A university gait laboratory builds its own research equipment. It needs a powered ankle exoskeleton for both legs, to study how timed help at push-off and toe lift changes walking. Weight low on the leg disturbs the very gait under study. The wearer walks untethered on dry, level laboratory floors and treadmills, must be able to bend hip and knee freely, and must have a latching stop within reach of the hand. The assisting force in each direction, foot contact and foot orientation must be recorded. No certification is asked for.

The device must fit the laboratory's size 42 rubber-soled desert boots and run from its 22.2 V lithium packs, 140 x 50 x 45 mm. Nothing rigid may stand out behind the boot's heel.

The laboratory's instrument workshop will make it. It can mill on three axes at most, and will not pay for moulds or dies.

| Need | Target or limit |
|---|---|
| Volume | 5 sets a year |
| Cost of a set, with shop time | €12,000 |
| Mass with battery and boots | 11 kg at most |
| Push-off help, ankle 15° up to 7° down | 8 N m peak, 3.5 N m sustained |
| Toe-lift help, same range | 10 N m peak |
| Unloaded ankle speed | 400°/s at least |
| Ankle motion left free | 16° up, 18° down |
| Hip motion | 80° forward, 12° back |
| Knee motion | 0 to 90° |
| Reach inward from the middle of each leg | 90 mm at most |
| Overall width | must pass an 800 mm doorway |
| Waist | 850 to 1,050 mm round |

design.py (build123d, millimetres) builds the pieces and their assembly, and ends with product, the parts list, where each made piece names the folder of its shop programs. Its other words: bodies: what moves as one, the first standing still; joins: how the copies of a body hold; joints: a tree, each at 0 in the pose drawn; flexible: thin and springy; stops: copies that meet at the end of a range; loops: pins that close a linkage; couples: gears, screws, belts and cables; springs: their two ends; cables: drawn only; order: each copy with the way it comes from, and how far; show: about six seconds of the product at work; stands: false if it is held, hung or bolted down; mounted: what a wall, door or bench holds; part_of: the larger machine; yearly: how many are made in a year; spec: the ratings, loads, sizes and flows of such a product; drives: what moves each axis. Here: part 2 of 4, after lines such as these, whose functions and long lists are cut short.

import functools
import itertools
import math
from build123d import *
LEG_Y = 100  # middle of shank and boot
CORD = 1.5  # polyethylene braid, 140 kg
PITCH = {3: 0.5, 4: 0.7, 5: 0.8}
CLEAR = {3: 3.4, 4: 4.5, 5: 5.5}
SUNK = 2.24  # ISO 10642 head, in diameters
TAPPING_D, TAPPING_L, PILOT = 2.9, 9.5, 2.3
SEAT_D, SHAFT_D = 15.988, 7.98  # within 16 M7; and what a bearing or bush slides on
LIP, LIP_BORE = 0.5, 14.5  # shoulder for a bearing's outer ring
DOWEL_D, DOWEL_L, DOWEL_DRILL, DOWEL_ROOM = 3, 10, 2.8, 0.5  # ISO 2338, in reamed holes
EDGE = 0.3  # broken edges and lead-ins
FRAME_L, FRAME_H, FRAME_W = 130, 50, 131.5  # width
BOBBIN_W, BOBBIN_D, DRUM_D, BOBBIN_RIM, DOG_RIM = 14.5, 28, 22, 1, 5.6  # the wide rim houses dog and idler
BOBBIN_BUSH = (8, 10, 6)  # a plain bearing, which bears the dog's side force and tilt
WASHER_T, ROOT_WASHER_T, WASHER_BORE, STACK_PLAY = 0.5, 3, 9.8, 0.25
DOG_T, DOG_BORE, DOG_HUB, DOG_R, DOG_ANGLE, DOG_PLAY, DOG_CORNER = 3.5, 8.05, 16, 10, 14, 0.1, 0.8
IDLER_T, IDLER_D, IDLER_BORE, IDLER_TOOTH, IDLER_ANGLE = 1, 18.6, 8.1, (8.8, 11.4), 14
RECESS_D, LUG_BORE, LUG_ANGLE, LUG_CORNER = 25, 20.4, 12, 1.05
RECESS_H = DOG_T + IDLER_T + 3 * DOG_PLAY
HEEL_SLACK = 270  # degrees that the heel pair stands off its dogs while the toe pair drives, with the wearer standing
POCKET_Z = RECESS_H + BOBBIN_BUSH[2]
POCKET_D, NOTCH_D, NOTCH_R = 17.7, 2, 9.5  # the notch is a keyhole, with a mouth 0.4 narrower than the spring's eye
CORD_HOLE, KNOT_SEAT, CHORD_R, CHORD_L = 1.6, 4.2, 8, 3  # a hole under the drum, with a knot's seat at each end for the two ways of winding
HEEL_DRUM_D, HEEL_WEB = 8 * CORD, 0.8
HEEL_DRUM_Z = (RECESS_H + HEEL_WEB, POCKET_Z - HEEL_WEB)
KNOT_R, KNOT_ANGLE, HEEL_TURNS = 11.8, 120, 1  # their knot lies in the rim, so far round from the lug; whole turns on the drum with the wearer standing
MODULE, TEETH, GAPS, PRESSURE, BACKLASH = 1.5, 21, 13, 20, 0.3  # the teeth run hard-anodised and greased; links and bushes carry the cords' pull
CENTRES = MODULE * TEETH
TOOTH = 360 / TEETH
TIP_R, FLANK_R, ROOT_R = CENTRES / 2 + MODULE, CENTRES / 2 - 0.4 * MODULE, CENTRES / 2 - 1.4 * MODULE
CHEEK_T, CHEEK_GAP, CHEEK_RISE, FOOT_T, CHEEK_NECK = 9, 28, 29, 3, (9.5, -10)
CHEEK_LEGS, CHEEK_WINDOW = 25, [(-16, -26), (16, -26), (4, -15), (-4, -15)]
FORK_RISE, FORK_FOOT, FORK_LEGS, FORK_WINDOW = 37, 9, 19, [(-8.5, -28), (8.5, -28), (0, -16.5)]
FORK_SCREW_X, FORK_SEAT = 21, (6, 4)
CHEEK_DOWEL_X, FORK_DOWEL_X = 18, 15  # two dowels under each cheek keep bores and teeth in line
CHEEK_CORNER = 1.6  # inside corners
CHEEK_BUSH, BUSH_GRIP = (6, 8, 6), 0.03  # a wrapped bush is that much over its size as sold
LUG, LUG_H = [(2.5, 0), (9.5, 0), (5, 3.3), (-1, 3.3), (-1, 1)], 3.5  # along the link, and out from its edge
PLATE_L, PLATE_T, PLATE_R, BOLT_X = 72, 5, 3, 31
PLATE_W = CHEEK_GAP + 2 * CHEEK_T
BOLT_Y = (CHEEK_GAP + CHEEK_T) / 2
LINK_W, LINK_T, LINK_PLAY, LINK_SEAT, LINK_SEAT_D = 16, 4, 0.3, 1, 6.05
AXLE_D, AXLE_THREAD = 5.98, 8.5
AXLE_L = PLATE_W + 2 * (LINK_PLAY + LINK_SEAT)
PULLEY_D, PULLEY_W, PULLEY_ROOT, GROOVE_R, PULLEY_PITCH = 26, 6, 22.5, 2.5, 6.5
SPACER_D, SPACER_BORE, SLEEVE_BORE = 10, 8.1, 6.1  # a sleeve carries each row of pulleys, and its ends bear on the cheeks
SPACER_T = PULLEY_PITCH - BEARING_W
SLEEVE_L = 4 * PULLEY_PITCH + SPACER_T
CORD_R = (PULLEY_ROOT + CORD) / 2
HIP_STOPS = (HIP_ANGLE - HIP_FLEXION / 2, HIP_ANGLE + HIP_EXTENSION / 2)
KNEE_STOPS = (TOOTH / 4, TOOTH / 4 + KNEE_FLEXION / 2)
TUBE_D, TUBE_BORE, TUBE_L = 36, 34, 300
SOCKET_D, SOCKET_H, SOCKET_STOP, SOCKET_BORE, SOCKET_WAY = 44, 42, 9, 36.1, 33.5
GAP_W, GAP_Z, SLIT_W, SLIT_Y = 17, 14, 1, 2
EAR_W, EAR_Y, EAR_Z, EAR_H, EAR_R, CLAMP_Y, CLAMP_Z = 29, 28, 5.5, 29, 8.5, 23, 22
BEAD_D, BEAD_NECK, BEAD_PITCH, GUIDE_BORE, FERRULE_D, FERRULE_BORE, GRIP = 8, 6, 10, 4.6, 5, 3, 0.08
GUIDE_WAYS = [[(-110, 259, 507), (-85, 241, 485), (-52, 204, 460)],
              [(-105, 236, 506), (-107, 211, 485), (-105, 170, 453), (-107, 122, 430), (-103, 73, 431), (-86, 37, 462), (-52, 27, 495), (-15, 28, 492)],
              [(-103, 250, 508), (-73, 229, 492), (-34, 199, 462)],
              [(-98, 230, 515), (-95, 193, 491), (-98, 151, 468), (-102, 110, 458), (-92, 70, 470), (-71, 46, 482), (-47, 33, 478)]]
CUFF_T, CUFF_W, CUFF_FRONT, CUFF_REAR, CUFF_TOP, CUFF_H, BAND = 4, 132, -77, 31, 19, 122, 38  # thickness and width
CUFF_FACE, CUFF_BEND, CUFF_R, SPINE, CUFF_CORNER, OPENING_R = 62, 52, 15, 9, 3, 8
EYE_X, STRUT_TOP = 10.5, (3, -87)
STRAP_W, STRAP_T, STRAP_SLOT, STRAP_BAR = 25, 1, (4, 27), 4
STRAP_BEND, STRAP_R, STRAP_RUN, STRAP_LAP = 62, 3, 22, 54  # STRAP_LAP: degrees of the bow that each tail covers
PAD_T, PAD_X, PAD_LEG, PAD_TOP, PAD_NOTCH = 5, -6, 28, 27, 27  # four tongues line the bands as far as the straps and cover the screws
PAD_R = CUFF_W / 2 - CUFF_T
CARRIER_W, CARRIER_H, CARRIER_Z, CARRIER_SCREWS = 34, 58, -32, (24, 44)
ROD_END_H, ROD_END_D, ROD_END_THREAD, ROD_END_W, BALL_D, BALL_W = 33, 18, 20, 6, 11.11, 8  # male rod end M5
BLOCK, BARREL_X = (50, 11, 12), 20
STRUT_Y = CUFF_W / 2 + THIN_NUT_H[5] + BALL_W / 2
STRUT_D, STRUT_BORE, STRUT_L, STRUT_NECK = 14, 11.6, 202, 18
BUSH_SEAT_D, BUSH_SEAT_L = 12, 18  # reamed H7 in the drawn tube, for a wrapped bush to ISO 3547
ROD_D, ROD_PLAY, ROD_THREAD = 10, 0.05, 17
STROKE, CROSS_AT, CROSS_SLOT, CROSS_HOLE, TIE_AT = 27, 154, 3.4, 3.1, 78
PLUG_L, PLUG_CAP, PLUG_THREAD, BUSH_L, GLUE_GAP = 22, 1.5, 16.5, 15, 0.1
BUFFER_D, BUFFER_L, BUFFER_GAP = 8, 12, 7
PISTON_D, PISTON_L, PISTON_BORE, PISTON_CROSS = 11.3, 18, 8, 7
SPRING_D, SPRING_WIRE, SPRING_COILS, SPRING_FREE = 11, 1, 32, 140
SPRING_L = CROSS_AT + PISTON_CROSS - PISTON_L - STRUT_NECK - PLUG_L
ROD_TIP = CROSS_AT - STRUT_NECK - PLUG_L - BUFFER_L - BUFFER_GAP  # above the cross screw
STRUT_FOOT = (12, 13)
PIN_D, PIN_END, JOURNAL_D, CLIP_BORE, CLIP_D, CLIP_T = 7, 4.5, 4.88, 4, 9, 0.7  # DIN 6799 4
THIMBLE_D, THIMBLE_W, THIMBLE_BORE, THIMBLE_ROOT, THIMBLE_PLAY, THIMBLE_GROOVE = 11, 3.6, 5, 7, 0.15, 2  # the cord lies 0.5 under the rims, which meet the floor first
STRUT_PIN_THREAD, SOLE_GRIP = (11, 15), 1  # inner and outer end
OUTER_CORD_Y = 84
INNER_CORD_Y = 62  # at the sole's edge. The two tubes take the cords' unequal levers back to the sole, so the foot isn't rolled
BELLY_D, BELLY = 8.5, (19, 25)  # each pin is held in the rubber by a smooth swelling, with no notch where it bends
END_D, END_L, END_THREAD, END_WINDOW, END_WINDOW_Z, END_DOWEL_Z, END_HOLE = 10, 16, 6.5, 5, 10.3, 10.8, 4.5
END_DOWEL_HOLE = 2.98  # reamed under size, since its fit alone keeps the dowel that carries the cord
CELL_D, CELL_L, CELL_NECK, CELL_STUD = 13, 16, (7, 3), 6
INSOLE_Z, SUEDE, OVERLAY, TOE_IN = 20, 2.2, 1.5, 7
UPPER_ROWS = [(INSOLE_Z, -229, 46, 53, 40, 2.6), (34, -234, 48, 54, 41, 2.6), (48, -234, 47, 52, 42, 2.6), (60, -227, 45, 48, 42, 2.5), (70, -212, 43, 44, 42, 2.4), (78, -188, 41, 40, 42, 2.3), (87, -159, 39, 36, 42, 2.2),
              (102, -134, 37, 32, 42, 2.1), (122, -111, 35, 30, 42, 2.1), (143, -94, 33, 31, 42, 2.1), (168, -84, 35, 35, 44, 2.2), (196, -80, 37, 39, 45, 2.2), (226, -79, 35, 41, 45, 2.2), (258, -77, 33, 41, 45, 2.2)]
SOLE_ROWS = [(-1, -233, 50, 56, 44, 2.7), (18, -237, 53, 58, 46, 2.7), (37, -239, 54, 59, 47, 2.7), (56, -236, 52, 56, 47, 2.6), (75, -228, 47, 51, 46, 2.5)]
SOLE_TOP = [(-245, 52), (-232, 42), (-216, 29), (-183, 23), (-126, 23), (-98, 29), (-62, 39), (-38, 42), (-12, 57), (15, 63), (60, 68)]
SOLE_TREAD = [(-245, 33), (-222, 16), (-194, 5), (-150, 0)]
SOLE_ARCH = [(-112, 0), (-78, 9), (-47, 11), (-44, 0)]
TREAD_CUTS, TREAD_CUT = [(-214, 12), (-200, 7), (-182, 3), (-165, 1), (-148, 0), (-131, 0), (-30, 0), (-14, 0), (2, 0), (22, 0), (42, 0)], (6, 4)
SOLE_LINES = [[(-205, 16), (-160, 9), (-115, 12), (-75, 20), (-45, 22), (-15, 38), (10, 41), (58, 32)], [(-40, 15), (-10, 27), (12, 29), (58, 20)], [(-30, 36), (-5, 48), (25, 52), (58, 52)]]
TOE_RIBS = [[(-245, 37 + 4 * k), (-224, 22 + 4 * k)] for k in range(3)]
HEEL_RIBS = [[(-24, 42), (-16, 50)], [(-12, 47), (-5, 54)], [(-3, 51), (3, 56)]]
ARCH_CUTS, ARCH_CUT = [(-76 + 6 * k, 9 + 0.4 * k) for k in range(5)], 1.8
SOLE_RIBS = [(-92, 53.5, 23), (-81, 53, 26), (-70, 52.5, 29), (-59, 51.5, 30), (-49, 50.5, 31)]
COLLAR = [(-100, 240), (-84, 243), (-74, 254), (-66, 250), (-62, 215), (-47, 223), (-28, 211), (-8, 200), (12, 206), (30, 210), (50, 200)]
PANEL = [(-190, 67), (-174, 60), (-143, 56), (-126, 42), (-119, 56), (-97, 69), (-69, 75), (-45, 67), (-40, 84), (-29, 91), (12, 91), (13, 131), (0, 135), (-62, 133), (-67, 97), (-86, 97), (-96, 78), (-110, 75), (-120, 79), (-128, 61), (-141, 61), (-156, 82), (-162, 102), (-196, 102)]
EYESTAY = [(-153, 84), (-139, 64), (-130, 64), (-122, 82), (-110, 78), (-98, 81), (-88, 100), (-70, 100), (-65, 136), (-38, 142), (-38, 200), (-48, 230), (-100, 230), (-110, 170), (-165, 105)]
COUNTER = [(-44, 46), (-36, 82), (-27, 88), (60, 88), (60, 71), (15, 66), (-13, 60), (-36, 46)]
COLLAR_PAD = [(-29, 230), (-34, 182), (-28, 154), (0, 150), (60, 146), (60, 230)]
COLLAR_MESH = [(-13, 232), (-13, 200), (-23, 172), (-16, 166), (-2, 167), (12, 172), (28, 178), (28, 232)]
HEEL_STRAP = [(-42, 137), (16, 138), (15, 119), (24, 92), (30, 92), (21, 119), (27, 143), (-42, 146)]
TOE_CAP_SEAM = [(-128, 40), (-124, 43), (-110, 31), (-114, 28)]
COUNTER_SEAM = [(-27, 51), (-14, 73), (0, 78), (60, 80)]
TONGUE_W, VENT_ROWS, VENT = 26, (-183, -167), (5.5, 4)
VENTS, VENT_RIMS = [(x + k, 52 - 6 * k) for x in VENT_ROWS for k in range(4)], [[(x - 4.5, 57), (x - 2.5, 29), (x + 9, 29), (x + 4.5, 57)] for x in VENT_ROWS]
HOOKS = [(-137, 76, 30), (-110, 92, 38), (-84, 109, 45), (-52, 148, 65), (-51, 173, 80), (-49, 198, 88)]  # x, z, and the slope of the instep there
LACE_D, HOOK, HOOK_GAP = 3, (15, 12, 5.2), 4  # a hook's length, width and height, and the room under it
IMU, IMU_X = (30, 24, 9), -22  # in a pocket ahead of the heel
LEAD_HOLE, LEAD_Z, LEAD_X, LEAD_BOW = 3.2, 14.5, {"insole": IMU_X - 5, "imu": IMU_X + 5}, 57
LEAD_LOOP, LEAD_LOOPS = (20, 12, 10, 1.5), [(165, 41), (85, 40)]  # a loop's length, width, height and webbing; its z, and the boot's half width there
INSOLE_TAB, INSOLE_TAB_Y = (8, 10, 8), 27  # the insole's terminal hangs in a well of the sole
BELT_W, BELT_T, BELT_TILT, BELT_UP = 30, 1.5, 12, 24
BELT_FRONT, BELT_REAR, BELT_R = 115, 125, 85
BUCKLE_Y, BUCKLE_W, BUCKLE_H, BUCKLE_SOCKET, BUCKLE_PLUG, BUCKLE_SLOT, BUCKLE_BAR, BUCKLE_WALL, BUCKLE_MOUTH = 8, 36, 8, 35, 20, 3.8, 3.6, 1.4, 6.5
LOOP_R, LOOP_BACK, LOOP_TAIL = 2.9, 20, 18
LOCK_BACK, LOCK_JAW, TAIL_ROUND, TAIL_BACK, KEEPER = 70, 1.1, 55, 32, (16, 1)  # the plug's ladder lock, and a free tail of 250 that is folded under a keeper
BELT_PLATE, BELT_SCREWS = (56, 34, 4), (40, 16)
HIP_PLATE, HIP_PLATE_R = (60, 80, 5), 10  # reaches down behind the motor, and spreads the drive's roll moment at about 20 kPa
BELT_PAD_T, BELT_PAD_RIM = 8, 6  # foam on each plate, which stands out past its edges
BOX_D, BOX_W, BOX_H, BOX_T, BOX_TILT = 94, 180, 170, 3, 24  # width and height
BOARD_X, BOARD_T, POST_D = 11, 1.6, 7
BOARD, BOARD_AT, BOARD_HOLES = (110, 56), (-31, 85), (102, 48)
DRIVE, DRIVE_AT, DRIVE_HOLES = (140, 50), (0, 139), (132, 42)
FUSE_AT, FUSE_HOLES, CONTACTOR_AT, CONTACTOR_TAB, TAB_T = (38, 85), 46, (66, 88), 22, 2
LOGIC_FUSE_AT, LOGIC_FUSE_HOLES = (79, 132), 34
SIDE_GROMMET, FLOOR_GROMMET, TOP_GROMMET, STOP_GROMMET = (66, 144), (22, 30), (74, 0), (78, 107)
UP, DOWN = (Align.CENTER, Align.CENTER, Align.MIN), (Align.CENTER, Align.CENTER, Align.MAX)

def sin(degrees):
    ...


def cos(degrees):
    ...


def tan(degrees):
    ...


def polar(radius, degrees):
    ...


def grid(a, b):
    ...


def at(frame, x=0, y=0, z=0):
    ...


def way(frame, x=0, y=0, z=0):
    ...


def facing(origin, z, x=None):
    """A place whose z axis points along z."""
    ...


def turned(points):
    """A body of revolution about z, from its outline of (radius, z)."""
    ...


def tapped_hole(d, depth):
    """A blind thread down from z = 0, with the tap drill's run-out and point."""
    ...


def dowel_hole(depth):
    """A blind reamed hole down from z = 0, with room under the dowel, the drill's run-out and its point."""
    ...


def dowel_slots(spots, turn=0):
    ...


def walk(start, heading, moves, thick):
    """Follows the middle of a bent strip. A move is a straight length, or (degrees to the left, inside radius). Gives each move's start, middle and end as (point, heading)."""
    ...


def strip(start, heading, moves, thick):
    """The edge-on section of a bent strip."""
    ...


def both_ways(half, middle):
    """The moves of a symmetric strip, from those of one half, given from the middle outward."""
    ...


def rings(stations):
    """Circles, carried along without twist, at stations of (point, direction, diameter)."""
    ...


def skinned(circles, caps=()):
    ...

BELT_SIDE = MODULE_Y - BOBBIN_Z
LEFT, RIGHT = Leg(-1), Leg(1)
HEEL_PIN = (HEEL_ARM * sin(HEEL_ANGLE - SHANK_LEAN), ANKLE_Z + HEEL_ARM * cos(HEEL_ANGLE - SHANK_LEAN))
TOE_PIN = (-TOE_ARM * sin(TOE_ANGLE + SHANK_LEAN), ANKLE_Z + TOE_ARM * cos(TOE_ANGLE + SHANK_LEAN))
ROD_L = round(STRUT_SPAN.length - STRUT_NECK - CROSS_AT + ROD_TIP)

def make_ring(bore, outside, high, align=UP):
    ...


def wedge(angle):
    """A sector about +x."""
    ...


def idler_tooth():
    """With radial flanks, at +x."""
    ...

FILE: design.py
def idler_outline(corner):
    with BuildSketch(mode=Mode.PRIVATE) as outline:
        Circle(IDLER_D / 2)
        add(idler_tooth())
        fillet(outline.vertices().filter_by(lambda v: 0 < v.X < IDLER_D / 2), corner)
    return outline.sketch


def make_idler():
    """A thin ring that turns on the shaft behind the dog. Its tooth stands up beside the dog's hub, and is only squeezed between finger and lug."""
    with BuildPart() as idler:
        extrude(idler_outline(DOG_CORNER), amount=IDLER_T)
        extrude(idler_tooth(), amount=IDLER_T + DOG_T)
        Hole(IDLER_BORE / 2)
    return idler.part


def recess_outline(d):
    """The room that dog and idler sweep, round the lug at +x."""
    with BuildSketch(mode=Mode.PRIVATE) as recess:
        Circle(d / 2)
        add(wedge(LUG_ANGLE), mode=Mode.SUBTRACT)
        Circle(LUG_BORE / 2)
        fillet(recess.vertices().filter_by(lambda v: v.X > LUG_BORE / 2), LUG_CORNER)
    return recess.sketch


CHORD = Vector(-CHORD_R, 0, (RECESS_H + POCKET_Z) / 2)  # opposite the lug, beside the bush
NOTCH = Vector(NOTCH_R, 0, POCKET_Z)  # in line with the lug, so that it serves both ways of winding


def make_bobbin():
    seat = BOBBIN_BUSH[1] / 2
    with BuildPart() as bobbin:
        add(turned([(seat, 0), (BOBBIN_D / 2, 0), (BOBBIN_D / 2, DOG_RIM), (DRUM_D / 2, DOG_RIM), (DRUM_D / 2, BOBBIN_W - BOBBIN_RIM), (BOBBIN_D / 2, BOBBIN_W - BOBBIN_RIM), (BOBBIN_D / 2, BOBBIN_W),
                    (POCKET_D / 2, BOBBIN_W), (POCKET_D / 2, POCKET_Z), (seat + EDGE, POCKET_Z), (seat, POCKET_Z - EDGE)]))
        extrude(recess_outline(RECESS_D), amount=RECESS_H, mode=Mode.SUBTRACT)
        with Locations(NOTCH):  # for the spring's eye
            Cylinder(NOTCH_D / 2, BOBBIN_W, align=UP, mode=Mode.SUBTRACT)
        with Locations(*[facing(CHORD + Vector(0, end * CHORD_L / 2), (0, end, 0)) for end in (-1, 1)]):  # the cord's knot lies sunk in one of these
            add(turned([(0, -CHORD_L / 2 - 0.1), (CORD_HOLE / 2, -CHORD_L / 2 - 0.1), (CORD_HOLE / 2, (CORD_HOLE - KNOT_SEAT) / 2 / tan(59)), (KNOT_SEAT / 2, 0), (KNOT_SEAT / 2, DRUM_D), (0, DRUM_D)]), mode=Mode.SUBTRACT)
    return bobbin.part


HEEL_NOTCHES = [NOTCH.rotate(Axis.Z, hand * HEEL_SLACK) for hand in (-1, 1)]  # a notch and a knot's seat for each way of winding
HEEL_KNOTS = [polar(KNOT_R, hand * KNOT_ANGLE) for hand in (-1, 1)]


def knot_seats():
    """Open toward the rim, so that a cord is renewed with the bobbin on its shaft."""
    with BuildSketch(mode=Mode.PRIVATE) as seats:
        for knot in HEEL_KNOTS:
            SlotCenterPoint(knot.normalized() * BOBBIN_D / 2, knot, KNOT_SEAT)
    return seats.sketch


def make_heel_bobbin():
    seat, drum, rim, (low, high) = BOBBIN_BUSH[1] / 2, HEEL_DRUM_D / 2, BOBBIN_D / 2, HEEL_DRUM_Z
    with BuildPart() as bobbin:
        add(turned([(seat, 0), (rim, 0), (rim, low), (drum, low), (drum, high), (rim, high), (rim, BOBBIN_W), (POCKET_D / 2, BOBBIN_W), (POCKET_D / 2, POCKET_Z), (seat + EDGE, POCKET_Z), (seat, POCKET_Z - EDGE)]))
        fillet(bobbin.edges().filter_by(GeomType.CIRCLE).filter_by(lambda e: abs(e.radius - drum) < 0.01), CORD / 2)
        extrude(recess_outline(RECESS_D), amount=RECESS_H, mode=Mode.SUBTRACT)
        with Locations(*HEEL_NOTCHES):  # for the spring's eye
            Cylinder(NOTCH_D / 2, BOBBIN_W, align=UP, mode=Mode.SUBTRACT)
        extrude(Plane.XY.offset(POCKET_Z) * knot_seats(), amount=BOBBIN_W, mode=Mode.SUBTRACT)
        with Locations(*[(knot.X, knot.Y, POCKET_Z) for knot in HEEL_KNOTS]):  # the cord passes the web to the drum
            Hole(CORD_HOLE / 2, HEEL_WEB)
    return bobbin.part


def make_bobbin_washer():
    return make_ring(WASHER_BORE, BOBBIN_D, WASHER_T)


def make_root_washer():
    return make_ring(WASHER_BORE, BOBBIN_D, ROOT_WASHER_T)


# ---------------------------------------------------------------- hip and knee

GAP_ANGLES = [90 + TOOTH * (k - GAPS // 2) for k in range(GAPS)]
KNEE_CHEEK, HIP_CHEEK = (CHEEK_RISE, FOOT_T, PLATE_L, CHEEK_LEGS, CHEEK_WINDOW), (FORK_RISE, FORK_FOOT, FRAME_H, FORK_LEGS, FORK_WINDOW)


def tooth_gap():
    """Between two involute flanks, with a round root and an open mouth, along +x."""
    pitch, base = CENTRES / 2, CENTRES / 2 * cos(PRESSURE)
    involute = lambda r: math.degrees(math.sqrt(r * r - base * base) / base - math.acos(base / r))
    half = lambda r: TOOTH / 4 + math.degrees(BACKLASH / 2 / CENTRES) - involute(pitch) + involute(r)
    root = polar(FLANK_R, half(FLANK_R)).Y
    with BuildSketch(mode=Mode.PRIVATE) as gap:
        with BuildLine():
            for hand in (-1, 1):
                flank = [polar(r, hand * half(r)) for r in (FLANK_R, pitch + MODULE / 3, TIP_R + 0.1)]
                Line((ROOT_R + root, hand * root), flank[0])
                ThreePointArc(*flank)
                Polyline(flank[2], (TIP_R + 1, hand * 3.2), (TIP_R + 5, hand * 3.2))
            Line((TIP_R + 5, -3.2), (TIP_R + 5, 3.2))
            ThreePointArc((ROOT_R + root, -root), (ROOT_R, 0), (ROOT_R + root, root))
        make_face()
    return gap.sketch


def cheek_blank(sizes, waist, corner):
    """A gear's blank on two legs and a foot. Below its teeth it narrows to the radius waist."""
    (rise, foot, length, legs, _), last = sizes, GAP_ANGLES[0] - 0.75 * TOOTH
    hip = [neck + (neck - toe) / 5 for neck, toe in zip(CHEEK_NECK, (legs, foot - rise))]
    with BuildSketch(mode=Mode.PRIVATE) as blank:
        Circle(TIP_R)
        Polygon((0, 0), *[tuple(polar(3 * TIP_R, angle))[:2] for angle in (180 - last, 270, last)], align=None, mode=Mode.SUBTRACT)
        Circle(waist)
        Polygon((-legs, foot - rise), (legs, foot - rise), tuple(hip), (-hip[0], hip[1]), align=None)
        with Locations((0, foot / 2 - rise)):
            Rectangle(length, foot)
        hollow = lambda v: v.Y < (-1 if waist < TIP_R else TIP_R * sin(last) - 0.1) and (abs(math.hypot(v.X, v.Y) - waist) < 0.01 or abs(abs(v.X) - legs) < 0.01)
        fillet(blank.vertices().filter_by(hollow), corner)
    return blank.sketch


def cheek_window(sizes):
    with BuildSketch(mode=Mode.PRIVATE) as window:
        Polygon(*sizes[-1], align=None)
        fillet(window.vertices(), CHEEK_CORNER)
    return window.sketch


def stop_lugs(stops, hand):
    """The two lugs that the link's edges meet, at the ends of its swing."""
    with BuildSketch(mode=Mode.PRIVATE) as lugs:
        for angle, edge in zip(stops, (-1, 1)):
            corners = [polar(u, 90 - angle) + polar(edge * (LINK_W / 2 + w), -angle) for u, w in LUG]
            Polygon(*[(hand * p.X, p.Y) for p in corners][::edge * -hand], align=None)
    return lugs.sketch


def cheek_dowels(sizes):
    """In the foot's underside."""
    return [facing((end * (FORK_DOWEL_X if sizes is HIP_CHEEK else CHEEK_DOWEL_X), 0, -sizes[0]), (0, 0, -1)) for end in (-1, 1)]


def geared_cheek(sizes, stops=None, hand=1):
    """Shaft along y, outer face toward -y; a tooth gap points straight up."""
    with BuildPart(mode=Mode.PRIVATE) as cheek:
        with BuildSketch(Plane.XZ):
            add(cheek_blank(sizes, ROOT_R, CHEEK_CORNER))
            add(cheek_window(sizes), mode=Mode.SUBTRACT)
            with PolarLocations(0, GAPS, GAP_ANGLES[0], TOOTH * GAPS):
                add(tooth_gap(), mode=Mode.SUBTRACT)
        extrude(amount=CHEEK_T / 2, both=True)
        with Locations(Plane.XZ.offset(CHEEK_T / 2)):
            CounterSinkHole(CHEEK_BUSH[1] / 2, CHEEK_BUSH[1] / 2 + EDGE, counter_sink_angle=90)
        if stops:
            with BuildSketch(Plane.XZ.offset(CHEEK_T / 2)):
                add(stop_lugs(stops, hand))
            extrude(amount=LUG_H)
        with Locations(*cheek_dowels(sizes)):
            add(dowel_hole(DOWEL_L / 2), mode=Mode.SUBTRACT)
    return cheek.part


def make_gear_cheek(stops=None, hand=1):
    with BuildPart() as cheek:
        add(geared_cheek(KNEE_CHEEK, stops, hand))
        with BuildSketch(Plane.XY.offset(-CHEEK_RISE)):
            Rectangle(PLATE_L + 2, CHEEK_T + 2)
            RectangleRounded(PLATE_L, CHEEK_T, PLATE_R, mode=Mode.SUBTRACT)
            with Locations((BOLT_X, 0), (-BOLT_X, 0)):
                Circle(CLEAR[5] / 2)
        extrude(amount=FOOT_T, mode=Mode.SUBTRACT)
    return cheek.part


def make_left_stop_cheek():
    return make_gear_cheek(KNEE_STOPS, -1)


def make_right_stop_cheek():
    return make_gear_cheek(KNEE_STOPS, 1)


def make_hip_cheek(hand):
    with BuildPart() as cheek:
        add(geared_cheek(HIP_CHEEK, HIP_STOPS, hand))
        with Locations(*[(side * FORK_SCREW_X, 0, FORK_FOOT - FORK_RISE - FORK_SEAT[1]) for side in (-1, 1)]):
            Cylinder(FORK_SEAT[0] / 2, FORK_FOOT, align=UP, mode=Mode.SUBTRACT)
            Cylinder(CLEAR[3] / 2, FORK_FOOT, align=DOWN, mode=Mode.SUBTRACT)
    return cheek.part


def make_left_hip_cheek():
    return make_hip_cheek(-1)


def make_right_hip_cheek():
    return make_hip_cheek(1)


def make_link():
    with BuildPart() as link:
        with BuildSketch():
            SlotCenterToCenter(CENTRES, LINK_W)
        extrude(amount=LINK_T)
        chamfer(link.edges().group_by(Axis.Z)[-1], EDGE)
        with Locations((CENTRES / 2, 0), (-CENTRES / 2, 0)):
            Cylinder(LINK_SEAT_D / 2, LINK_SEAT, align=UP, mode=Mode.SUBTRACT)  # locates the shaft's end
            with Locations((0, 0, LINK_T)):
                CounterSinkHole(CLEAR[3] / 2, SUNK * 1.5, counter_sink_angle=90)
    return link.part


def make_pulley_shaft():
    with BuildPart() as shaft:
        Cylinder(AXLE_D / 2, AXLE_L)
        chamfer(shaft.edges().filter_by(GeomType.CIRCLE), EDGE)
        with Locations(*[facing((0, 0, end * AXLE_L / 2), (0, 0, end)) for end in (-1, 1)]):
            add(tapped_hole(3, AXLE_THREAD), mode=Mode.SUBTRACT)
    return shaft.part


def make_pulley():
    half, seat = PULLEY_W / 2, SEAT_D / 2
    with BuildPart() as pulley:
        add(turned([(LIP_BORE / 2, -half), (PULLEY_D / 2, -half), (PULLEY_D / 2, half), (seat + EDGE, half), (seat, half - EDGE), (seat, LIP - half), (LIP_BORE / 2, LIP - half)]))
        Torus(PULLEY_ROOT / 2 + GROOVE_R, GROOVE_R, mode=Mode.SUBTRACT)
    return pulley.part


def make_pulley_spacer():
    return make_ring(SPACER_BORE, SPACER_D, SPACER_T)


def make_pulley_sleeve():
    """Its flange is the row's first spacer."""
    bore, r = SLEEVE_BORE / 2, SHAFT_D / 2
    return turned([(bore + EDGE, 0), (SPACER_D / 2, 0), (SPACER_D / 2, SPACER_T), (r, SPACER_T), (r, SLEEVE_L - EDGE), (r - EDGE, SLEEVE_L), (bore + EDGE, SLEEVE_L), (bore, SLEEVE_L - EDGE), (bore, EDGE)])


PLATE_DOWELS, PLATE_SLOTS = [[(end * CHEEK_DOWEL_X, side * BOLT_Y) for side in (-1, 1)] for end in (-1, 1)]


def collar_outline():
    with BuildSketch(mode=Mode.PRIVATE) as collar:
        Circle(SOCKET_D / 2)
        Rectangle(EAR_W, EAR_Y, align=(Align.CENTER, Align.MAX))
        fillet(collar.vertices().group_by(Axis.Y)[1], EAR_R)
    return collar.sketch


def make_tube_socket():
    with BuildPart() as socket:
        with BuildSketch():
            RectangleRounded(PLATE_L, PLATE_W, PLATE_R)
        extrude(amount=PLATE_T)
        Cylinder(SOCKET_D / 2, SOCKET_H, align=UP)
        extrude(collar_outline(), amount=EAR_H)
        with Locations((0, -PLATE_W / 2)):  # the ears overhang the flange
            Box(PLATE_L, PLATE_W, EAR_Z, align=(Align.CENTER, Align.MAX, Align.MIN), mode=Mode.SUBTRACT)
        add(turned([(0, 0), (SOCKET_WAY / 2, 0), (SOCKET_WAY / 2, SOCKET_STOP), (SOCKET_BORE / 2, SOCKET_STOP), (SOCKET_BORE / 2, SOCKET_H - 0.5), (SOCKET_BORE / 2 + 0.5, SOCKET_H), (0, SOCKET_H)]), mode=Mode.SUBTRACT)
        with Locations((0, 0, GAP_Z)):
            Box(GAP_W, PLATE_W, SOCKET_H, align=(Align.CENTER, Align.MAX, Align.MIN), mode=Mode.SUBTRACT)
        with Locations((0, -SLIT_Y, GAP_Z)):  # frees the two jaws from the ring below
            Box(PLATE_L, PLATE_W, SLIT_W, align=(Align.CENTER, Align.MAX, Align.MIN), mode=Mode.SUBTRACT)
        with Locations(*grid(2 * BOLT_X, 2 * BOLT_Y)):
            Hole(CLEAR[5] / 2)
        with Locations(*PLATE_DOWELS):
            Hole(DOWEL_D / 2)
        extrude(dowel_slots(PLATE_SLOTS), amount=PLATE_T, mode=Mode.SUBTRACT)
        with Locations((0, -CLAMP_Y, CLAMP_Z)):
            Cylinder(CLEAR[4] / 2, EAR_W, rotation=(0, 90, 0), mode=Mode.SUBTRACT)
    return socket.part


def make_thigh_tube():
    return make_ring(TUBE_BORE, TUBE_D, TUBE_L)


GUIDE_HOLES = [(front * CORD_R, y) for y, front, _ in map(LEFT.lane, range(4))]


def make_guide_plate():
    """Turned over for the right leg."""
    with BuildPart() as plate:
        with BuildSketch():
            RectangleRounded(PLATE_L, PLATE_W, PLATE_R)
            with Locations(*grid(2 * BOLT_X, 2 * BOLT_Y)):
                Circle(CLEAR[5] / 2, mode=Mode.SUBTRACT)
            with Locations(*GUIDE_HOLES):
                Circle(FERRULE_D / 2, mode=Mode.SUBTRACT)
            with Locations(*PLATE_DOWELS):
                Circle(DOWEL_D / 2, mode=Mode.SUBTRACT)
            add(dowel_slots(PLATE_SLOTS), mode=Mode.SUBTRACT)
        extrude(amount=PLATE_T)
    return plate.part


@functools.cache
def guide_path(leg, k):
    """From the underside of the knee's plate to the top of the cuff's eye or adjuster."""
    y, front, _ = leg.lane(k)
    start, end, down = at(leg.plate, front * CORD_R, y), leg.mouths(k)[0], (way(leg.plate, z=-1), way(leg.cuff, z=-1))
    points = [start, *[Vector(x, leg.side * w, z) for x, w, z in GUIDE_WAYS[k]], end]
    return Edge.make_spline(points, down, parameters=[0, *itertools.accumulate((b - a).length for a, b in zip(points, points[1:]))], scale=False)


def make_guide(leg, k):
    """Beads on a liner, with a ferrule at each end."""
    path = guide_path(leg, k)
    beads = round(path.length / BEAD_PITCH)
    shape = [(0, BEAD_NECK), (0.12, BEAD_D), (0.45, BEAD_D), (0.78, BEAD_D)]
    run = [(path @ ((n + f) / beads), path % ((n + f) / beads), d) for n in range(beads) for f, d in shape] + [(path @ 1, path % 1, BEAD_NECK)]
    ferrule = lambda end, *steps: [(path @ end + (path % end) * step, path % end, FERRULE_D + GRIP) for step in steps]
    ends = ferrule(0, -PLATE_T, 0), ferrule(1, 0, BALL_W)
    liner = [(p, t, FERRULE_BORE) for p, t, _ in ends[0]] + [(p, t, GUIDE_BORE) for p, t, _ in run[2:-1:2]] + [(p, t, FERRULE_BORE) for p, t, _ in ends[1]]
    outside = rings(ends[0] + run + ends[1])
    return skinned(outside + rings(liner)[::-1] + outside[:1])


# ---------------------------------------------------------------- cuff and support tubes

def mirrored_strip(middle, half, across, thick):
    """A strip that is symmetric about the x axis, from its middle move at x = across and the moves of its +y half. Gives the arguments of strip."""
    first = (middle[0] / 2, middle[1]) if isinstance(middle, tuple) else middle / 2
    end, heading = walk((across, 0), 90, [first, *half], thick)[-1][-1]
    return (end.X, -end.Y), 180 - heading, both_ways(half, middle), thick


def cuff_moves():
    cut = [(CUFF_R + CUFF_T) * tan(a / 2) for a in (CUFF_BEND, 90 - CUFF_BEND)]
    slant = (CUFF_W - CUFF_FACE) / 2 / cos(CUFF_BEND)
    side = CUFF_REAR - CUFF_FRONT - slant * sin(CUFF_BEND)
    return mirrored_strip(CUFF_FACE - 2 * cut[0], [(-CUFF_BEND, CUFF_R), slant - sum(cut), (CUFF_BEND - 90, CUFF_R), side - cut[1]], CUFF_FRONT + CUFF_T / 2, CUFF_T)


BAND_Z = (CUFF_TOP - BAND / 2, CUFF_TOP - CUFF_H + BAND / 2)
CUFF_HOLES = [(-EYE_X, 0), (EYE_X, 0), STRUT_TOP]
CARRIER_HOLES = [(y, CARRIER_Z + z) for y, z in grid(*CARRIER_SCREWS)]
STRAP_SLOT_X = CUFF_REAR - STRAP_BAR - STRAP_SLOT[0] / 2

def cuff_seat(x, z, side):
    """On a band's inner face, looking in."""
    return facing((x, side * (CUFF_W / 2 - CUFF_T), z), (0, -side, 0))


CUFF_SEATS = [cuff_seat(x, z, side) for x, z in CUFF_HOLES for side in (-1, 1)]


def make_cuff():
    slants = [run[0 if k == 1 else 2] for k, run in enumerate(walk(*cuff_moves())[6::-4], 1)]
    with BuildPart() as cuff:
        with BuildSketch(Plane.XY.offset(CUFF_TOP)):
            add(strip(*cuff_moves()))
        extrude(amount=-CUFF_H)
        for (root, heading), out in zip(slants, (0, 180)):  # the opening between the two bands
            with BuildSketch(Plane((root.X, root.Y, sum(BAND_Z) / 2), polar(1, heading + out), polar(1, heading + out - 90))):
                with Locations((SPINE + CUFF_H / 2, 0)):
                    RectangleRounded(CUFF_H, CUFF_H - 2 * BAND, OPENING_R)
            extrude(amount=CUFF_W / 2.5, both=True, mode=Mode.SUBTRACT)
        fillet(cuff.edges().filter_by(Axis.Y).group_by(Axis.X)[-1], CUFF_CORNER)
        with Locations(*CUFF_SEATS):  # the screws lie flush inside
            CounterSinkHole(CLEAR[5] / 2, SUNK * 2.5, depth=CUFF_T, counter_sink_angle=90)
        with BuildSketch(Plane.XZ):
            with Locations(*[(STRAP_SLOT_X, z) for z in BAND_Z]):
                RectangleRounded(*STRAP_SLOT, 1)
        extrude(amount=CUFF_W, both=True, mode=Mode.SUBTRACT)
        with BuildSketch(Plane.YZ.offset(CUFF_FRONT)):
            with Locations(*CARRIER_HOLES):
                Circle(CLEAR[3] / 2)
        extrude(amount=CUFF_T, mode=Mode.SUBTRACT)
    return cuff.part


def make_cord_block():
    """Screwed to the cuff along y; the two adjusters stand along z."""
    with BuildPart() as block:
        with BuildSketch():
            RectangleRounded(*BLOCK[:2], 2)
        extrude(amount=BLOCK[2])
        with GridLocations(2 * BARREL_X, 0, 2, 1):
            Hole(2.5)
        with Locations(*[facing((end * EYE_X, 0, BLOCK[2] / 2), (0, 1, 0)) for end in (-1, 1)]):
            Hole(2.5)
    return block.part


def pad_moves():
    return mirrored_strip((-180, PAD_R - PAD_T), [PAD_LEG], PAD_X - PAD_R + PAD_T / 2, PAD_T)


PAD_NOTCHES = [(BAND_Z[1] + BAND / 2, BAND_Z[0] - BAND / 2), (CUFF_TOP, PAD_TOP + 1)]  # between the bands and above them, from z to z


def make_shin_pad():
    with BuildPart() as pad:
        with BuildSketch(Plane.XY.offset(PAD_TOP)):
            add(strip(*pad_moves()))
        extrude(amount=CUFF_TOP - CUFF_H - PAD_TOP)
        for low, high in PAD_NOTCHES:
            with Locations((PAD_X + PAD_LEG - PAD_NOTCH, 0, low)):
                Box(PAD_LEG, CUFF_W, high - low, align=(Align.MIN, Align.CENTER, Align.MIN), mode=Mode.SUBTRACT)
    return pad.part


def make_pad_carrier():
    back = CUFF_FRONT + CUFF_T
    with BuildPart() as carrier:
        with BuildSketch(Plane.YZ.offset(back)):
            with Locations((0, CARRIER_Z)):
                RectangleRounded(CARRIER_W, CARRIER_H, 3)
        extrude(amount=PAD_R / 2)
        with Locations((PAD_X, 0, CARRIER_Z)):
            Cylinder(PAD_R, CARRIER_H, mode=Mode.SUBTRACT)
        with BuildSketch(Plane.YZ.offset(back)):
            with Locations(*CARRIER_HOLES):
                Circle(PILOT / 2)
        extrude(amount=PAD_R / 2, mode=Mode.SUBTRACT)
    return carrier.part


def strap_moves():
    """Behind the calf, through each slot, and back on itself, one tail over the other. The webbing is loop-faced, and each tail is lined with hook tape"""
    middle, loop = (CUFF_W - CUFF_T) / 2, CUFF_T / 2 + 0.05 + STRAP_T / 2
    bend, lead = STRAP_R + STRAP_T / 2, STRAP_BAR
    across = middle - loop - bend * (1 - cos(STRAP_BEND)) - STRAP_RUN * sin(STRAP_BEND)
    bow = across / cos(STRAP_BEND)
    rear = CUFF_REAR + 1 + bend * sin(STRAP_BEND) + STRAP_RUN * cos(STRAP_BEND) + bow * (1 - sin(STRAP_BEND))
    half, middle_move, tails = [STRAP_RUN, (STRAP_BEND, STRAP_R), lead, (-180, loop - STRAP_T / 2)], (180 - 2 * STRAP_BEND, bow - STRAP_T / 2), []
    for layer in (1, 2):
        lift = layer * (STRAP_T + 0.1)
        back = (lift - 2 * loop * cos(STRAP_BEND)) / sin(STRAP_BEND)
        tails.append([lead + back, (-STRAP_BEND, STRAP_R), STRAP_RUN + 2 * loop * sin(STRAP_BEND) - back * cos(STRAP_BEND), (-STRAP_LAP, bow + lift - STRAP_T / 2)])
    start, heading, _, _ = mirrored_strip(middle_move, half + tails[0], rear, STRAP_T)
    return start, heading, both_ways(half + tails[0], middle_move)[:-len(tails[0])] + tails[1], STRAP_T


def make_strap():
    with BuildPart() as strap:
        extrude(strip(*strap_moves()), amount=STRAP_W / 2, both=True)
    return strap.part


def make_outer_tube():
    with BuildPart() as tube:
        Cylinder(STRUT_D / 2, STRUT_L - PLUG_CAP, align=DOWN)
        Hole(STRUT_BORE / 2)
        with Locations(facing((0, 0, PLUG_CAP - STRUT_L), (0, 0, -1))):
            Hole(BUSH_SEAT_D / 2, BUSH_SEAT_L)
        with BuildSketch(Plane.YZ):
            with Locations((0, STRUT_NECK + PLUG_CAP - CROSS_AT)):
                SlotOverall(2 * STROKE + 3, CROSS_SLOT, rotation=90)
        extrude(amount=STRUT_D, both=True, mode=Mode.SUBTRACT)
    return tube.part


def make_tube_plug():
    r = (STRUT_BORE - GLUE_GAP) / 2
    with BuildPart() as plug:
        add(turned([(0, 0), (STRUT_D / 2 - EDGE, 0), (STRUT_D / 2, -EDGE), (STRUT_D / 2, -PLUG_CAP), (r, -PLUG_CAP), (r, EDGE - PLUG_L), (r - EDGE, -PLUG_L), (0, -PLUG_L)]))
        add(tapped_hole(5, PLUG_THREAD), mode=Mode.SUBTRACT)
    return plug.part


def make_buffer():
    with BuildPart() as buffer:
        Cylinder(BUFFER_D / 2, BUFFER_L, align=DOWN)
    return buffer.part


def make_inner_rod():
    r, tip, shoulder = (ROD_D - ROD_PLAY) / 2, (PISTON_BORE - ROD_PLAY) / 2, -ROD_TIP - PISTON_CROSS
    with BuildPart() as rod:
        add(turned([(0, 0), (tip - 0.5, 0), (tip, -0.5), (tip, shoulder), (r - EDGE, shoulder), (r, shoulder - EDGE), (r, 0.5 - ROD_L), (r - 0.5, -ROD_L), (0, -ROD_L)]))
        with Locations(facing((0, 0, -ROD_L), (0, 0, -1))):
            add(tapped_hole(5, ROD_THREAD), mode=Mode.SUBTRACT)
        with Locations(facing((0, 0, -ROD_TIP), (1, 0, 0))):
            Hole(CROSS_HOLE / 2)
    return rod.part


def make_piston():
    """Guides the rod in the tube and seats the spring."""
    with BuildPart() as piston:
        add(make_ring(PISTON_BORE, PISTON_D, PISTON_L))
        with Locations(facing((0, 0, PISTON_CROSS), (1, 0, 0))):
            Hole(CLEAR[3] / 2)
    return piston.part


def make_tube_spring():
    return make_ring(SPRING_D - 2 * SPRING_WIRE, SPRING_D, SPRING_L)


def belly():
    """The outline of a sole pin's middle."""
    return [(PIN_D / 2, -BELLY[1]), (BELLY_D / 2, -BELLY[0]), (BELLY_D / 2, BELLY[0]), (PIN_D / 2, BELLY[1])]


def make_cord_pin():
    """The outer end is at +z."""
    r, journal, groove, seat = PIN_D / 2, JOURNAL_D / 2, CLIP_BORE / 2, THIMBLE_W / 2 + THIMBLE_PLAY
    end = [(r, -seat - EDGE), (r - EDGE, -seat), (journal, -seat), (journal, seat), (groove, seat), (groove, seat + CLIP_T + 0.05), (journal, seat + CLIP_T + 0.05), (journal, PIN_END - 0.4), (journal - 0.4, PIN_END), (0, PIN_END)]
    return turned([(r, -INNER_CORD_Y - z) for r, z in end[::-1]] + belly() + [(r, OUTER_CORD_Y + z) for r, z in end])


def make_thimble():
    with BuildPart() as thimble:
        Cylinder(THIMBLE_D / 2, THIMBLE_W)
        Hole(THIMBLE_BORE / 2)
        with BuildSketch(Plane.XZ):
            with Locations(((THIMBLE_ROOT + THIMBLE_D) / 2, 0)):
                SlotOverall(THIMBLE_D, THIMBLE_GROOVE)
        revolve(axis=Axis.Z, mode=Mode.SUBTRACT)
    return thimble.part


def make_strut_pin():
    """The outer end is at +z."""
    shoulder = STRUT_Y - BALL_W / 2
    inner, outer = [[(PIN_D / 2, shoulder - EDGE), (PIN_D / 2 - EDGE, shoulder), (2.5, shoulder), (2.5, shoulder + length - 0.6), (1.9, shoulder + length), (0, shoulder + length)] for length in STRUT_PIN_THREAD]
    return turned([(r, -z) for r, z in inner[::-1]] + belly() + outer)


def make_cord_end():
    """Threaded from z = 0. The cord's spliced eye comes in at the top and lies round a dowel, which crosses the window."""
    r, core = END_D / 2, (4 - PITCH[4]) / 2
    with BuildPart() as end:
        add(turned([(2, 0), (r - EDGE, 0), (r, EDGE), (r, END_L - 1), (r - 1, END_L), (END_HOLE / 2 + 0.6, END_L), (END_HOLE / 2, END_L - 0.6), (END_HOLE / 2, END_WINDOW_Z), (core, END_WINDOW_Z), (core, END_THREAD), (2, END_THREAD)]))
        with Locations(facing((0, 0, END_WINDOW_Z), (0, 1, 0))):
            Hole(END_WINDOW / 2)
        with Locations(facing((0, 0, END_DOWEL_Z), (1, 0, 0))):
            Hole(END_DOWEL_HOLE / 2)
    return end.part


def make_load_cell():
    body, neck = CELL_L / 2, CELL_L / 2 + CELL_NECK[1]
    end = [(CELL_D / 2, body - 0.8), (CELL_D / 2 - 0.8, body), (CELL_NECK[0] / 2, body), (CELL_NECK[0] / 2, neck), (2, neck), (2, neck + CELL_STUD - 0.5), (1.5, neck + CELL_STUD), (0, neck + CELL_STUD)]
    with BuildPart() as cell:
        add(turned([(r, -z) for r, z in end[::-1]] + end))
        with Locations(facing((0, 0, 0), (1, 0, 0))):
            Cylinder(2.2, CELL_D / 2 + 3, align=UP)  # the lead's sleeve
    return cell.part


# ---------------------------------------------------------------- boot

def last(rows, inset=0):
    """A smooth body through level outlines, inset all round. The left boot's toe turns in toward +y."""
    outlines = []
    for z, toe, heel, front, rear, full in rows:
        toe, heel, points = toe + inset, heel - inset, []
        for k in range(28):
            along, across = [math.copysign(abs(v) ** (2 / full), v) for v in (cos(360 * k / 28), sin(360 * k / 28))]
            x = (toe + heel + (heel - toe) * along) / 2
            points.append(Vector(x, ((front + rear + (rear - front) * along) / 2 - inset) * across + TOE_IN * (min(x, 0) / rows[0][1]) ** 3, z - 0.8 * inset * math.exp(-((z - 80) / 30) ** 2) * (z > 30)))
        outlines.append(Wire([Edge.make_spline(points, periodic=True, parameters=list(range(29)))]))
    return Solid.make_loft(outlines)


@functools.cache
def upper(inset):
    """Inner lasts run past both ends, so that they cut clean."""
    past = 0 if inset == 0 else inset / 2
    return last([(UPPER_ROWS[0][0] - past, *UPPER_ROWS[0][1:]), *UPPER_ROWS[1:-1], (UPPER_ROWS[-1][0] + past, *UPPER_ROWS[-1][1:])], inset)


def through(*outlines, corner=0):
    """Side views drawn right across the boot."""
    with BuildPart(mode=Mode.PRIVATE) as prism:
        for outline in outlines:
            with BuildSketch(Plane.XZ) as side:
                with BuildLine():
                    Polyline(*outline, close=True)
                make_face()
                if corner:
                    fillet(side.vertices(), corner)
            extrude(amount=LEG_Y, both=True)
    return prism.part


def above_collar():
    return through([*COLLAR, (50, 280), (-100, 280)], corner=4)


def band(points, wide):
    """The outline of a moulded or sewn line."""
    return [*points, *[(x, z + wide) for x, z in points[::-1]]]


def lace_hook():
    """Its point toward +x; the lace turns at the origin, under its lip."""
    long, wide, high = HOOK
    with BuildPart(mode=Mode.PRIVATE) as hook:
        with BuildSketch(Plane.XY.offset(-OVERLAY)) as plan:
            Polygon((-LACE_D, -wide / 2), (long, 0), (-LACE_D, wide / 2), align=None)
            fillet(plan.vertices(), 1)
        extrude(amount=high + OVERLAY)
        with Locations((LACE_D * 0.7, 0, HOOK_GAP)):
            Box(long, 2 * wide, 2 * high, align=(Align.MAX, Align.CENTER, Align.MAX), mode=Mode.SUBTRACT)
        split(bisect_by=Plane((LACE_D, 0, high), z_dir=(0.4, 0, 1)), keep=Keep.BOTTOM)
    return hook.part


def hook_places():
    for (x, z, slope), side in itertools.product(HOOKS, (-1, 1)):
        point, normal = max(upper(-OVERLAY).find_intersection_points(Axis((x, 0, z), (0, side, 0))), key=lambda hit: side * hit[0].Y)
        away = Vector(sin(slope), 0, -cos(slope))
        yield facing(point, normal, away - normal * away.dot(normal))


@functools.cache
def make_left_upper():
    with BuildPart() as boot:
        add(upper(-OVERLAY))
        add(through(EYESTAY, COUNTER, COLLAR_PAD, HEEL_STRAP, TOE_CAP_SEAM, *VENT_RIMS, corner=2), mode=Mode.INTERSECT)
        add(through(band(COUNTER_SEAM, 1.6), COLLAR_MESH), mode=Mode.SUBTRACT)
        with Locations((-LEG_Y - 50, 0, 0)):
            Box(2 * LEG_Y, TONGUE_W, 600, mode=Mode.SUBTRACT)
        add(upper(0))
        with BuildSketch(Plane.XZ):  # pull loop
            with Locations((43, 168)):
                SlotOverall(36, 14, rotation=105)
                SlotOverall(30, 8, rotation=105, mode=Mode.SUBTRACT)
        extrude(amount=8, both=True)
        for z, y in LEAD_LOOPS:
            with BuildSketch(Plane.XY.offset(z)):
                with Locations((IMU_X, y)):
                    SlotOverall(*LEAD_LOOP[:2])
                    SlotOverall(*[size - 2 * LEAD_LOOP[3] for size in LEAD_LOOP[:2]], mode=Mode.SUBTRACT)
            extrude(amount=LEAD_LOOP[2] / 2, both=True)
        add(upper(SUEDE), mode=Mode.SUBTRACT)
        add(through(PANEL, corner=3), mode=Mode.SUBTRACT)
        add(above_collar(), mode=Mode.SUBTRACT)
        with BuildSketch(Plane.XZ):
            with Locations(*VENTS):
                RectangleRounded(*VENT, 1.2)
        extrude(amount=LEG_Y, both=True, mode=Mode.SUBTRACT)
        with Locations(*hook_places()):
            add(lace_hook())
    return boot.part


@functools.cache
def make_left_lining():
    """The textile bootee, which shows between the suede's panels."""
    with BuildPart() as lining:
        add(upper(SUEDE + 0.2))
        add(upper(2 * SUEDE), mode=Mode.SUBTRACT)
        add(above_collar().moved(Pos(0, 0, -5)), mode=Mode.SUBTRACT)
        split(bisect_by=Plane.XY.offset(INSOLE_Z))
    return lining.part


@functools.cache
def make_left_sole():
    with BuildSketch() as side:
        with BuildLine():
            FilletPolyline(*SOLE_TOP, radius=25)
            Line(SOLE_TOP[0], SOLE_TREAD[0])
            FilletPolyline(*SOLE_TREAD, SOLE_ARCH[0], radius=60)
            Polyline(*SOLE_ARCH, (SOLE_TOP[-1][0], 0), SOLE_TOP[-1])
        make_face()
        with Locations(*TREAD_CUTS):
            Trapezoid(TREAD_CUT[0] + 3, 2 * TREAD_CUT[1], 68, mode=Mode.SUBTRACT)
        with Locations(*ARCH_CUTS):
            RegularPolygon(ARCH_CUT, 4, mode=Mode.SUBTRACT)
    with BuildPart() as sole:
        add(last(SOLE_ROWS))
        with BuildSketch(Plane.XZ):  # moulded lines, which the core fills again to their depth
            for points in SOLE_LINES + TOE_RIBS:
                Polygon(*band(points, 1.6), align=None)
            for points in HEEL_RIBS:
                Polygon(*band(points, 3), align=None)
        extrude(amount=LEG_Y, both=True, mode=Mode.SUBTRACT)
        add(last(SOLE_ROWS, 1.3))
        extrude(Plane.XZ * side.sketch, amount=LEG_Y, both=True, mode=Mode.INTERSECT)
        add(last(UPPER_ROWS, -0.3), mode=Mode.SUBTRACT)
        with Locations(*[(x, side * y, z) for x, y, z in SOLE_RIBS for side in (-1, 1)]):
            Box(3, 5, 8, rotation=(0, -20, 0), mode=Mode.SUBTRACT)
        with Locations((IMU_X, 0, INSOLE_Z + 1)):
            Box(IMU[0] + 0.4, IMU[1] + 0.4, IMU[2] + 1, align=DOWN, mode=Mode.SUBTRACT)
        with Locations((LEAD_X["insole"], INSOLE_TAB_Y, INSOLE_Z + 1)):
            Box(INSOLE_TAB[0] + 1, INSOLE_TAB[1] + 1, INSOLE_TAB[2] + 1.5, align=DOWN, mode=Mode.SUBTRACT)
        with Locations(facing((LEAD_X["imu"], 0, LEAD_Z), (0, 1, 0)), facing((LEAD_X["insole"], INSOLE_TAB_Y, LEAD_Z), (0, 1, 0))):
            Cylinder(LEAD_HOLE / 2, LEG_Y, align=UP, mode=Mode.SUBTRACT)
        with BuildSketch(Plane.XZ):  # drilled for the three pins
            with Locations(HEEL_PIN, TOE_PIN, STRUT_FOOT):
                Circle((PIN_D - SOLE_GRIP) / 2)
        extrude(amount=LEG_Y, both=True, mode=Mode.SUBTRACT)
    return sole.part


@functools.cache
def make_left_lace():
    """One lace, from tail to tail: down through the hooks, across, and up again."""
    under, over = upper(-OVERLAY - LACE_D / 2 - 0.6), upper(-OVERLAY - LACE_D * 1.5 - 0.9)
    hit = lambda skin, start, along: max((p for p, _ in skin.find_intersection_points(Axis(start, along))), key=lambda p: (p - Vector(start)).dot(Vector(along)))
    hook = lambda k, side: hit(under, (HOOKS[k][0], 0, HOOKS[k][1]), (0, side, 0))
    rise = lambda k: Vector(cos(HOOKS[k][2]), 0, sin(HOOKS[k][2]))
    top = len(HOOKS) - 1
    stops = [(k, (-1) ** k, -1) for k in range(top, -1, -1)] + [(k, -(-1) ** k, 1) for k in range(top + 1)]
    knot = Vector(UPPER_ROWS[-2][1] - 8, 0, HOOKS[top][1] + 16)
    tail = lambda side: [knot + Vector(x, side * y, z) for x, y, z in ((-12, 11, -52), (-8, 8, -26), (-7, 6, -4), (-12, 10, 16), (-6, 15, 26), (0, 13, 14), (3, 16, 0))]
    points = tail(stops[0][1])
    for n, (k, side, going) in enumerate(stops):
        here = hook(k, side)
        lean = Vector(-sin(HOOKS[k][2]), 0, cos(HOOKS[k][2]))
        for f, up in ((-1, 5), (0, 0), (1, 5)):
            p = here + rise(k) * (3.5 * f * going) + lean * up
            points.append(hit(under, (p.X, 0, p.Z), (0, side, 0)))
        if n + 1 < len(stops):
            there, slope = hook(*stops[n + 1][:2]), (HOOKS[k][2] + HOOKS[stops[n + 1][0]][2]) / 2
            points += [hit(over if going > 0 and 0.3 < f < 0.7 else under, here + (there - here) * f, (-sin(slope), 0, cos(slope))) for f in (0.16, 0.33, 0.5, 0.67, 0.84)]
    path = Edge.make_spline(points + tail(stops[-1][1])[::-1])
    steps = sorted({*[path.param_at_point(p) for p in points[1:]], *[n / 160 for n in range(161)]})
    steps = [t for t, after in zip(steps, [*steps[1:], 2]) if (after - t) * path.length > 1.5]
    circles = rings([(path @ t, path % t, LACE_D) for t in steps])
    return skinned(circles, (circles[0], circles[-1]))


def make_insole():
    """A pressure film with heel, forefoot and toe zones."""
    with BuildPart() as insole:
        add(last(UPPER_ROWS[:2], 3 * SUEDE))
        split(bisect_by=Plane.XY.offset(INSOLE_Z + 1.5), keep=Keep.BOTTOM)
        with Locations(*[(x, y, INSOLE_Z + 1.5) for x, y in ((5, 0), (TOE_PIN[0], 0), (-195, TOE_IN))]):
            Cylinder(14, 0.4, align=UP)
        with Locations((LEAD_X["insole"], INSOLE_TAB_Y, INSOLE_Z + 0.5)):
            Box(*INSOLE_TAB, align=DOWN)
    return insole.part


def make_inertial_unit():
    with BuildPart() as unit:
        Box(*IMU, align=DOWN)
        fillet(unit.edges().filter_by(Axis.Z), 2)
    return unit.part


def right(part):
    return mirror(part, Plane.XZ)


# ---------------------------------------------------------------- belt and box

LOCK_BAR = BUCKLE_PLUG - 1.5 * BUCKLE_BAR - BUCKLE_SLOT  # the plug's middle bar
FOLDED = 5 * BELT_T + 0.1  # the belt and its folded tail


def belt_moves():
    """From the sewn end at the buckle's socket, round the waist by the left side, through the plug's ladder lock, to the end of the free tail."""
    corner, front, layer = (90, BELT_R - BELT_T), BELT_SIDE - BELT_R, BELT_T + 0.1
    loop, tight = LOOP_R + BELT_T / 2, 1.5 * BELT_T
    slope = lambda back, bend: (loop * (1 + cos(back)) - bend * (1 - cos(back)) - layer) / sin(back)
    fold = [(-180 - LOOP_BACK, LOOP_R), slope(LOOP_BACK, loop), (LOOP_BACK, LOOP_R), LOOP_TAIL]
    bars = BUCKLE_Y - BUCKLE_SOCKET + BUCKLE_BAR / 2, BUCKLE_Y + LOCK_BAR
    lock = [(-180 - LOCK_BACK, LOOP_R), slope(LOCK_BACK, tight), (LOCK_BACK, BELT_T)]
    along = front - bars[1] - (loop + tight) * sin(LOCK_BACK) - lock[1] * cos(LOCK_BACK)
    tail = [along, (-TAIL_ROUND, corner[1] + layer), 2 * BELT_T, (180, BELT_T), 2 * BELT_T, (TAIL_ROUND, corner[1] + layer + 2 * tight), TAIL_BACK]
    side = BELT_FRONT + BELT_REAR - 2 * BELT_R
    end, heading = walk((BELT_T / 2 - BELT_FRONT, bars[0]), 90, [(-m[0], m[1]) if isinstance(m, tuple) else m for m in fold], BELT_T)[-1][-1]
    return (end.X, end.Y), heading + 180, [*fold[::-1], front + bars[0], corner, side, corner, 2 * front, corner, side, corner, front - bars[1], *lock, *tail], BELT_T


BELT_SEATS = [facing((0, -BELT_SIDE, 0), (0, 1, 0), (1, 0, 0)), facing((BELT_REAR, 0, 0), (-1, 0, 0), (0, 1, 0)), facing((0, BELT_SIDE, 0), (0, -1, 0), (1, 0, 0))]  # on its outside, looking in


def make_belt():
    with BuildPart() as belt:
        extrude(strip(*belt_moves()), amount=BELT_W / 2, both=True)
        with Locations(*BELT_SEATS):
            with GridLocations(*BELT_SCREWS, 2, 2):
                Cylinder(CLEAR[4] / 2, 3 * BELT_T, mode=Mode.SUBTRACT)
    return belt.part


def make_keeper():
    """Round the belt and its tail, along z."""
    with BuildPart() as keeper:
        with BuildSketch():
            RectangleRounded(FOLDED + 2 * KEEPER[1], BELT_W + 2 * KEEPER[1], KEEPER[1])
            Rectangle(FOLDED, BELT_W, mode=Mode.SUBTRACT)
        extrude(amount=KEEPER[0] / 2, both=True)
    return keeper.part


def make_belt_plate():
    with BuildPart() as plate:
        with BuildSketch():
            RectangleRounded(*BELT_PLATE[:2], 4)
        extrude(amount=BELT_PLATE[2])
        with Locations(*[(x, y, BELT_PLATE[2]) for x, y in grid(*BELT_SCREWS)]):
            CounterSinkHole(CLEAR[4] / 2, SUNK * 2, counter_sink_angle=90)
    return plate.part


HIP_PLATE_DROP = (HIP_PLATE[1] - BELT_PLATE[1]) / 2


def make_hip_plate():
    """The belt runs along x, and +y is up."""
    with BuildPart() as plate:
        with BuildSketch():
            with Locations((0, -HIP_PLATE_DROP)):
                RectangleRounded(*HIP_PLATE[:2], HIP_PLATE_R)
        extrude(amount=HIP_PLATE[2])
        with Locations(*[(x, y, HIP_PLATE[2]) for x, y in grid(*BELT_SCREWS)]):
            CounterSinkHole(CLEAR[4] / 2, SUNK * 2, counter_sink_angle=90)
    return plate.part


def belt_pad(plate):
    with BuildPart(mode=Mode.PRIVATE) as pad:
        with BuildSketch():
            RectangleRounded(*[size + 2 * BELT_PAD_RIM for size in plate[:2]], HIP_PLATE_R + BELT_PAD_RIM)
        extrude(amount=BELT_PAD_T)
    return pad.part


def make_hip_pad():
    return belt_pad(HIP_PLATE)


def make_back_pad():
    return belt_pad(BELT_PLATE)


BUCKLE_POCKET = BUCKLE_SOCKET - 1.6 * BUCKLE_BAR - BUCKLE_SLOT


def make_buckle_socket():
    window = BUCKLE_POCKET - BUCKLE_MOUTH
    with BuildPart() as socket:
        with BuildSketch():
            with Locations((-BUCKLE_SOCKET / 2, 0)):
                RectangleRounded(BUCKLE_SOCKET, BUCKLE_W, 3.6)
            with Locations(*[(-BUCKLE_MOUTH - 0.45 * window, side * BUCKLE_W * 0.62) for side in (-1, 1)]):  # bays where fingers reach the prongs
                Ellipse(0.42 * window, 0.27 * BUCKLE_W, mode=Mode.SUBTRACT)
            with Locations((BUCKLE_BAR + BUCKLE_SLOT / 2 - BUCKLE_SOCKET, 0)):
                Rectangle(BUCKLE_SLOT, BELT_W + 1, mode=Mode.SUBTRACT)
        extrude(amount=BUCKLE_H / 2, both=True)
        add(through([(0, -BUCKLE_H / 2), (0, BUCKLE_H / 2), (-BUCKLE_POCKET * 0.7, BUCKLE_H / 2), (-BUCKLE_SOCKET, 1.7), (-BUCKLE_SOCKET, -1.7), (-BUCKLE_POCKET * 0.7, -BUCKLE_H / 2)]), mode=Mode.INTERSECT)
        Box(2 * BUCKLE_POCKET, 0.84 * BUCKLE_W, BUCKLE_H - 2 * BUCKLE_WALL, mode=Mode.SUBTRACT)
        with Locations((-BUCKLE_MOUTH - 0.43 * window, 0)):
            Box(0.86 * window, BUCKLE_W + 1, BUCKLE_H - 2 * BUCKLE_WALL, mode=Mode.SUBTRACT)
    return socket.part


def make_buckle_plug():
    tip, arm, thick = BUCKLE_POCKET - 1, 0.42 * BUCKLE_W - 0.2, 0.09 * BUCKLE_W
    waist = -(BUCKLE_MOUTH + tip) / 2
    with BuildPart() as plug:
        with BuildSketch():
            for side in (-1, 1):  # prongs, each with a shoulder behind the socket's mouth
                with BuildLine():
                    Polyline(*[(x, side * y) for x, y in ((1, arm - thick), (1, arm), (-BUCKLE_MOUTH - 0.2, arm), (-BUCKLE_MOUTH - 0.2, BUCKLE_W / 2), (waist, 0.47 * BUCKLE_W), (-tip, 0.24 * BUCKLE_W), (-tip, 0.17 * BUCKLE_W), (waist, arm - thick))], close=True)
                make_face()
            with Locations((1 - tip * 0.42, 0)):
                Rectangle(tip * 0.84, 0.12 * BUCKLE_W)
        extrude(amount=BUCKLE_H / 2 - BUCKLE_WALL - 0.2, both=True)
        with BuildSketch(Plane.XZ):
            Polygon((0.1, -BUCKLE_H / 2), (4, -BUCKLE_H / 2), (BUCKLE_PLUG, -1.6), (BUCKLE_PLUG, 1.6), (4, BUCKLE_H / 2), (0.1, BUCKLE_H / 2), align=None)
        extrude(amount=BUCKLE_W / 2, both=True)
        with Locations(*[(BUCKLE_PLUG - BUCKLE_BAR - BUCKLE_SLOT / 2 - k * (BUCKLE_BAR + BUCKLE_SLOT), 0) for k in (0, 1)]):
            Box(BUCKLE_SLOT, BELT_W + 1, BUCKLE_H, mode=Mode.SUBTRACT)
        with Locations((LOCK_BAR, 0)):  # the belt goes round this bar, and the end bar nips its tail
            Box(BUCKLE_BAR + 1, BELT_W + 1, BUCKLE_H, mode=Mode.SUBTRACT)
            Box(BUCKLE_BAR, BELT_W + 2, BUCKLE_BAR)
        with Locations((BUCKLE_PLUG, 0, LOCK_JAW)):
            Box(2 * BUCKLE_BAR + 1, BELT_W + 1, BUCKLE_H, align=UP, mode=Mode.SUBTRACT)
    return plug.part


def on_front_wall(y, z, x=BOARD_X):
    return facing((x, y, z), (1, 0, 0), (0, 1, 0))


def around(centre, holes):
    return [(centre[0] + a, centre[1] + b) for a, b in holes]


BOARD_SCREWS = [*grid(*BOARD_HOLES), (0, 0)]
BOARD_POSTS, DRIVE_POSTS = around(BOARD_AT, BOARD_SCREWS), around(DRIVE_AT, grid(*DRIVE_HOLES))
FUSE_POSTS, LOGIC_FUSE_POSTS = [around(centre, [(0, -holes / 2), (0, holes / 2)]) for centre, holes in ((FUSE_AT, FUSE_HOLES), (LOGIC_FUSE_AT, LOGIC_FUSE_HOLES))]
CONTACTOR_POSTS = around(CONTACTOR_AT, [(0, -CONTACTOR_TAB)])
GROMMETS = [*[("Side grommet", facing((SIDE_GROMMET[0], s * BOX_W / 2, SIDE_GROMMET[1]), (0, s, 0), (-s, 0, 0))) for s in (-1, 1)],
            *[("Floor grommet", facing((FLOOR_GROMMET[0], s * FLOOR_GROMMET[1], 0), (0, 0, -1), (1, 0, 0))) for s in (-1, 1)], ("Top grommet", Pos(*TOP_GROMMET, BOX_H))]
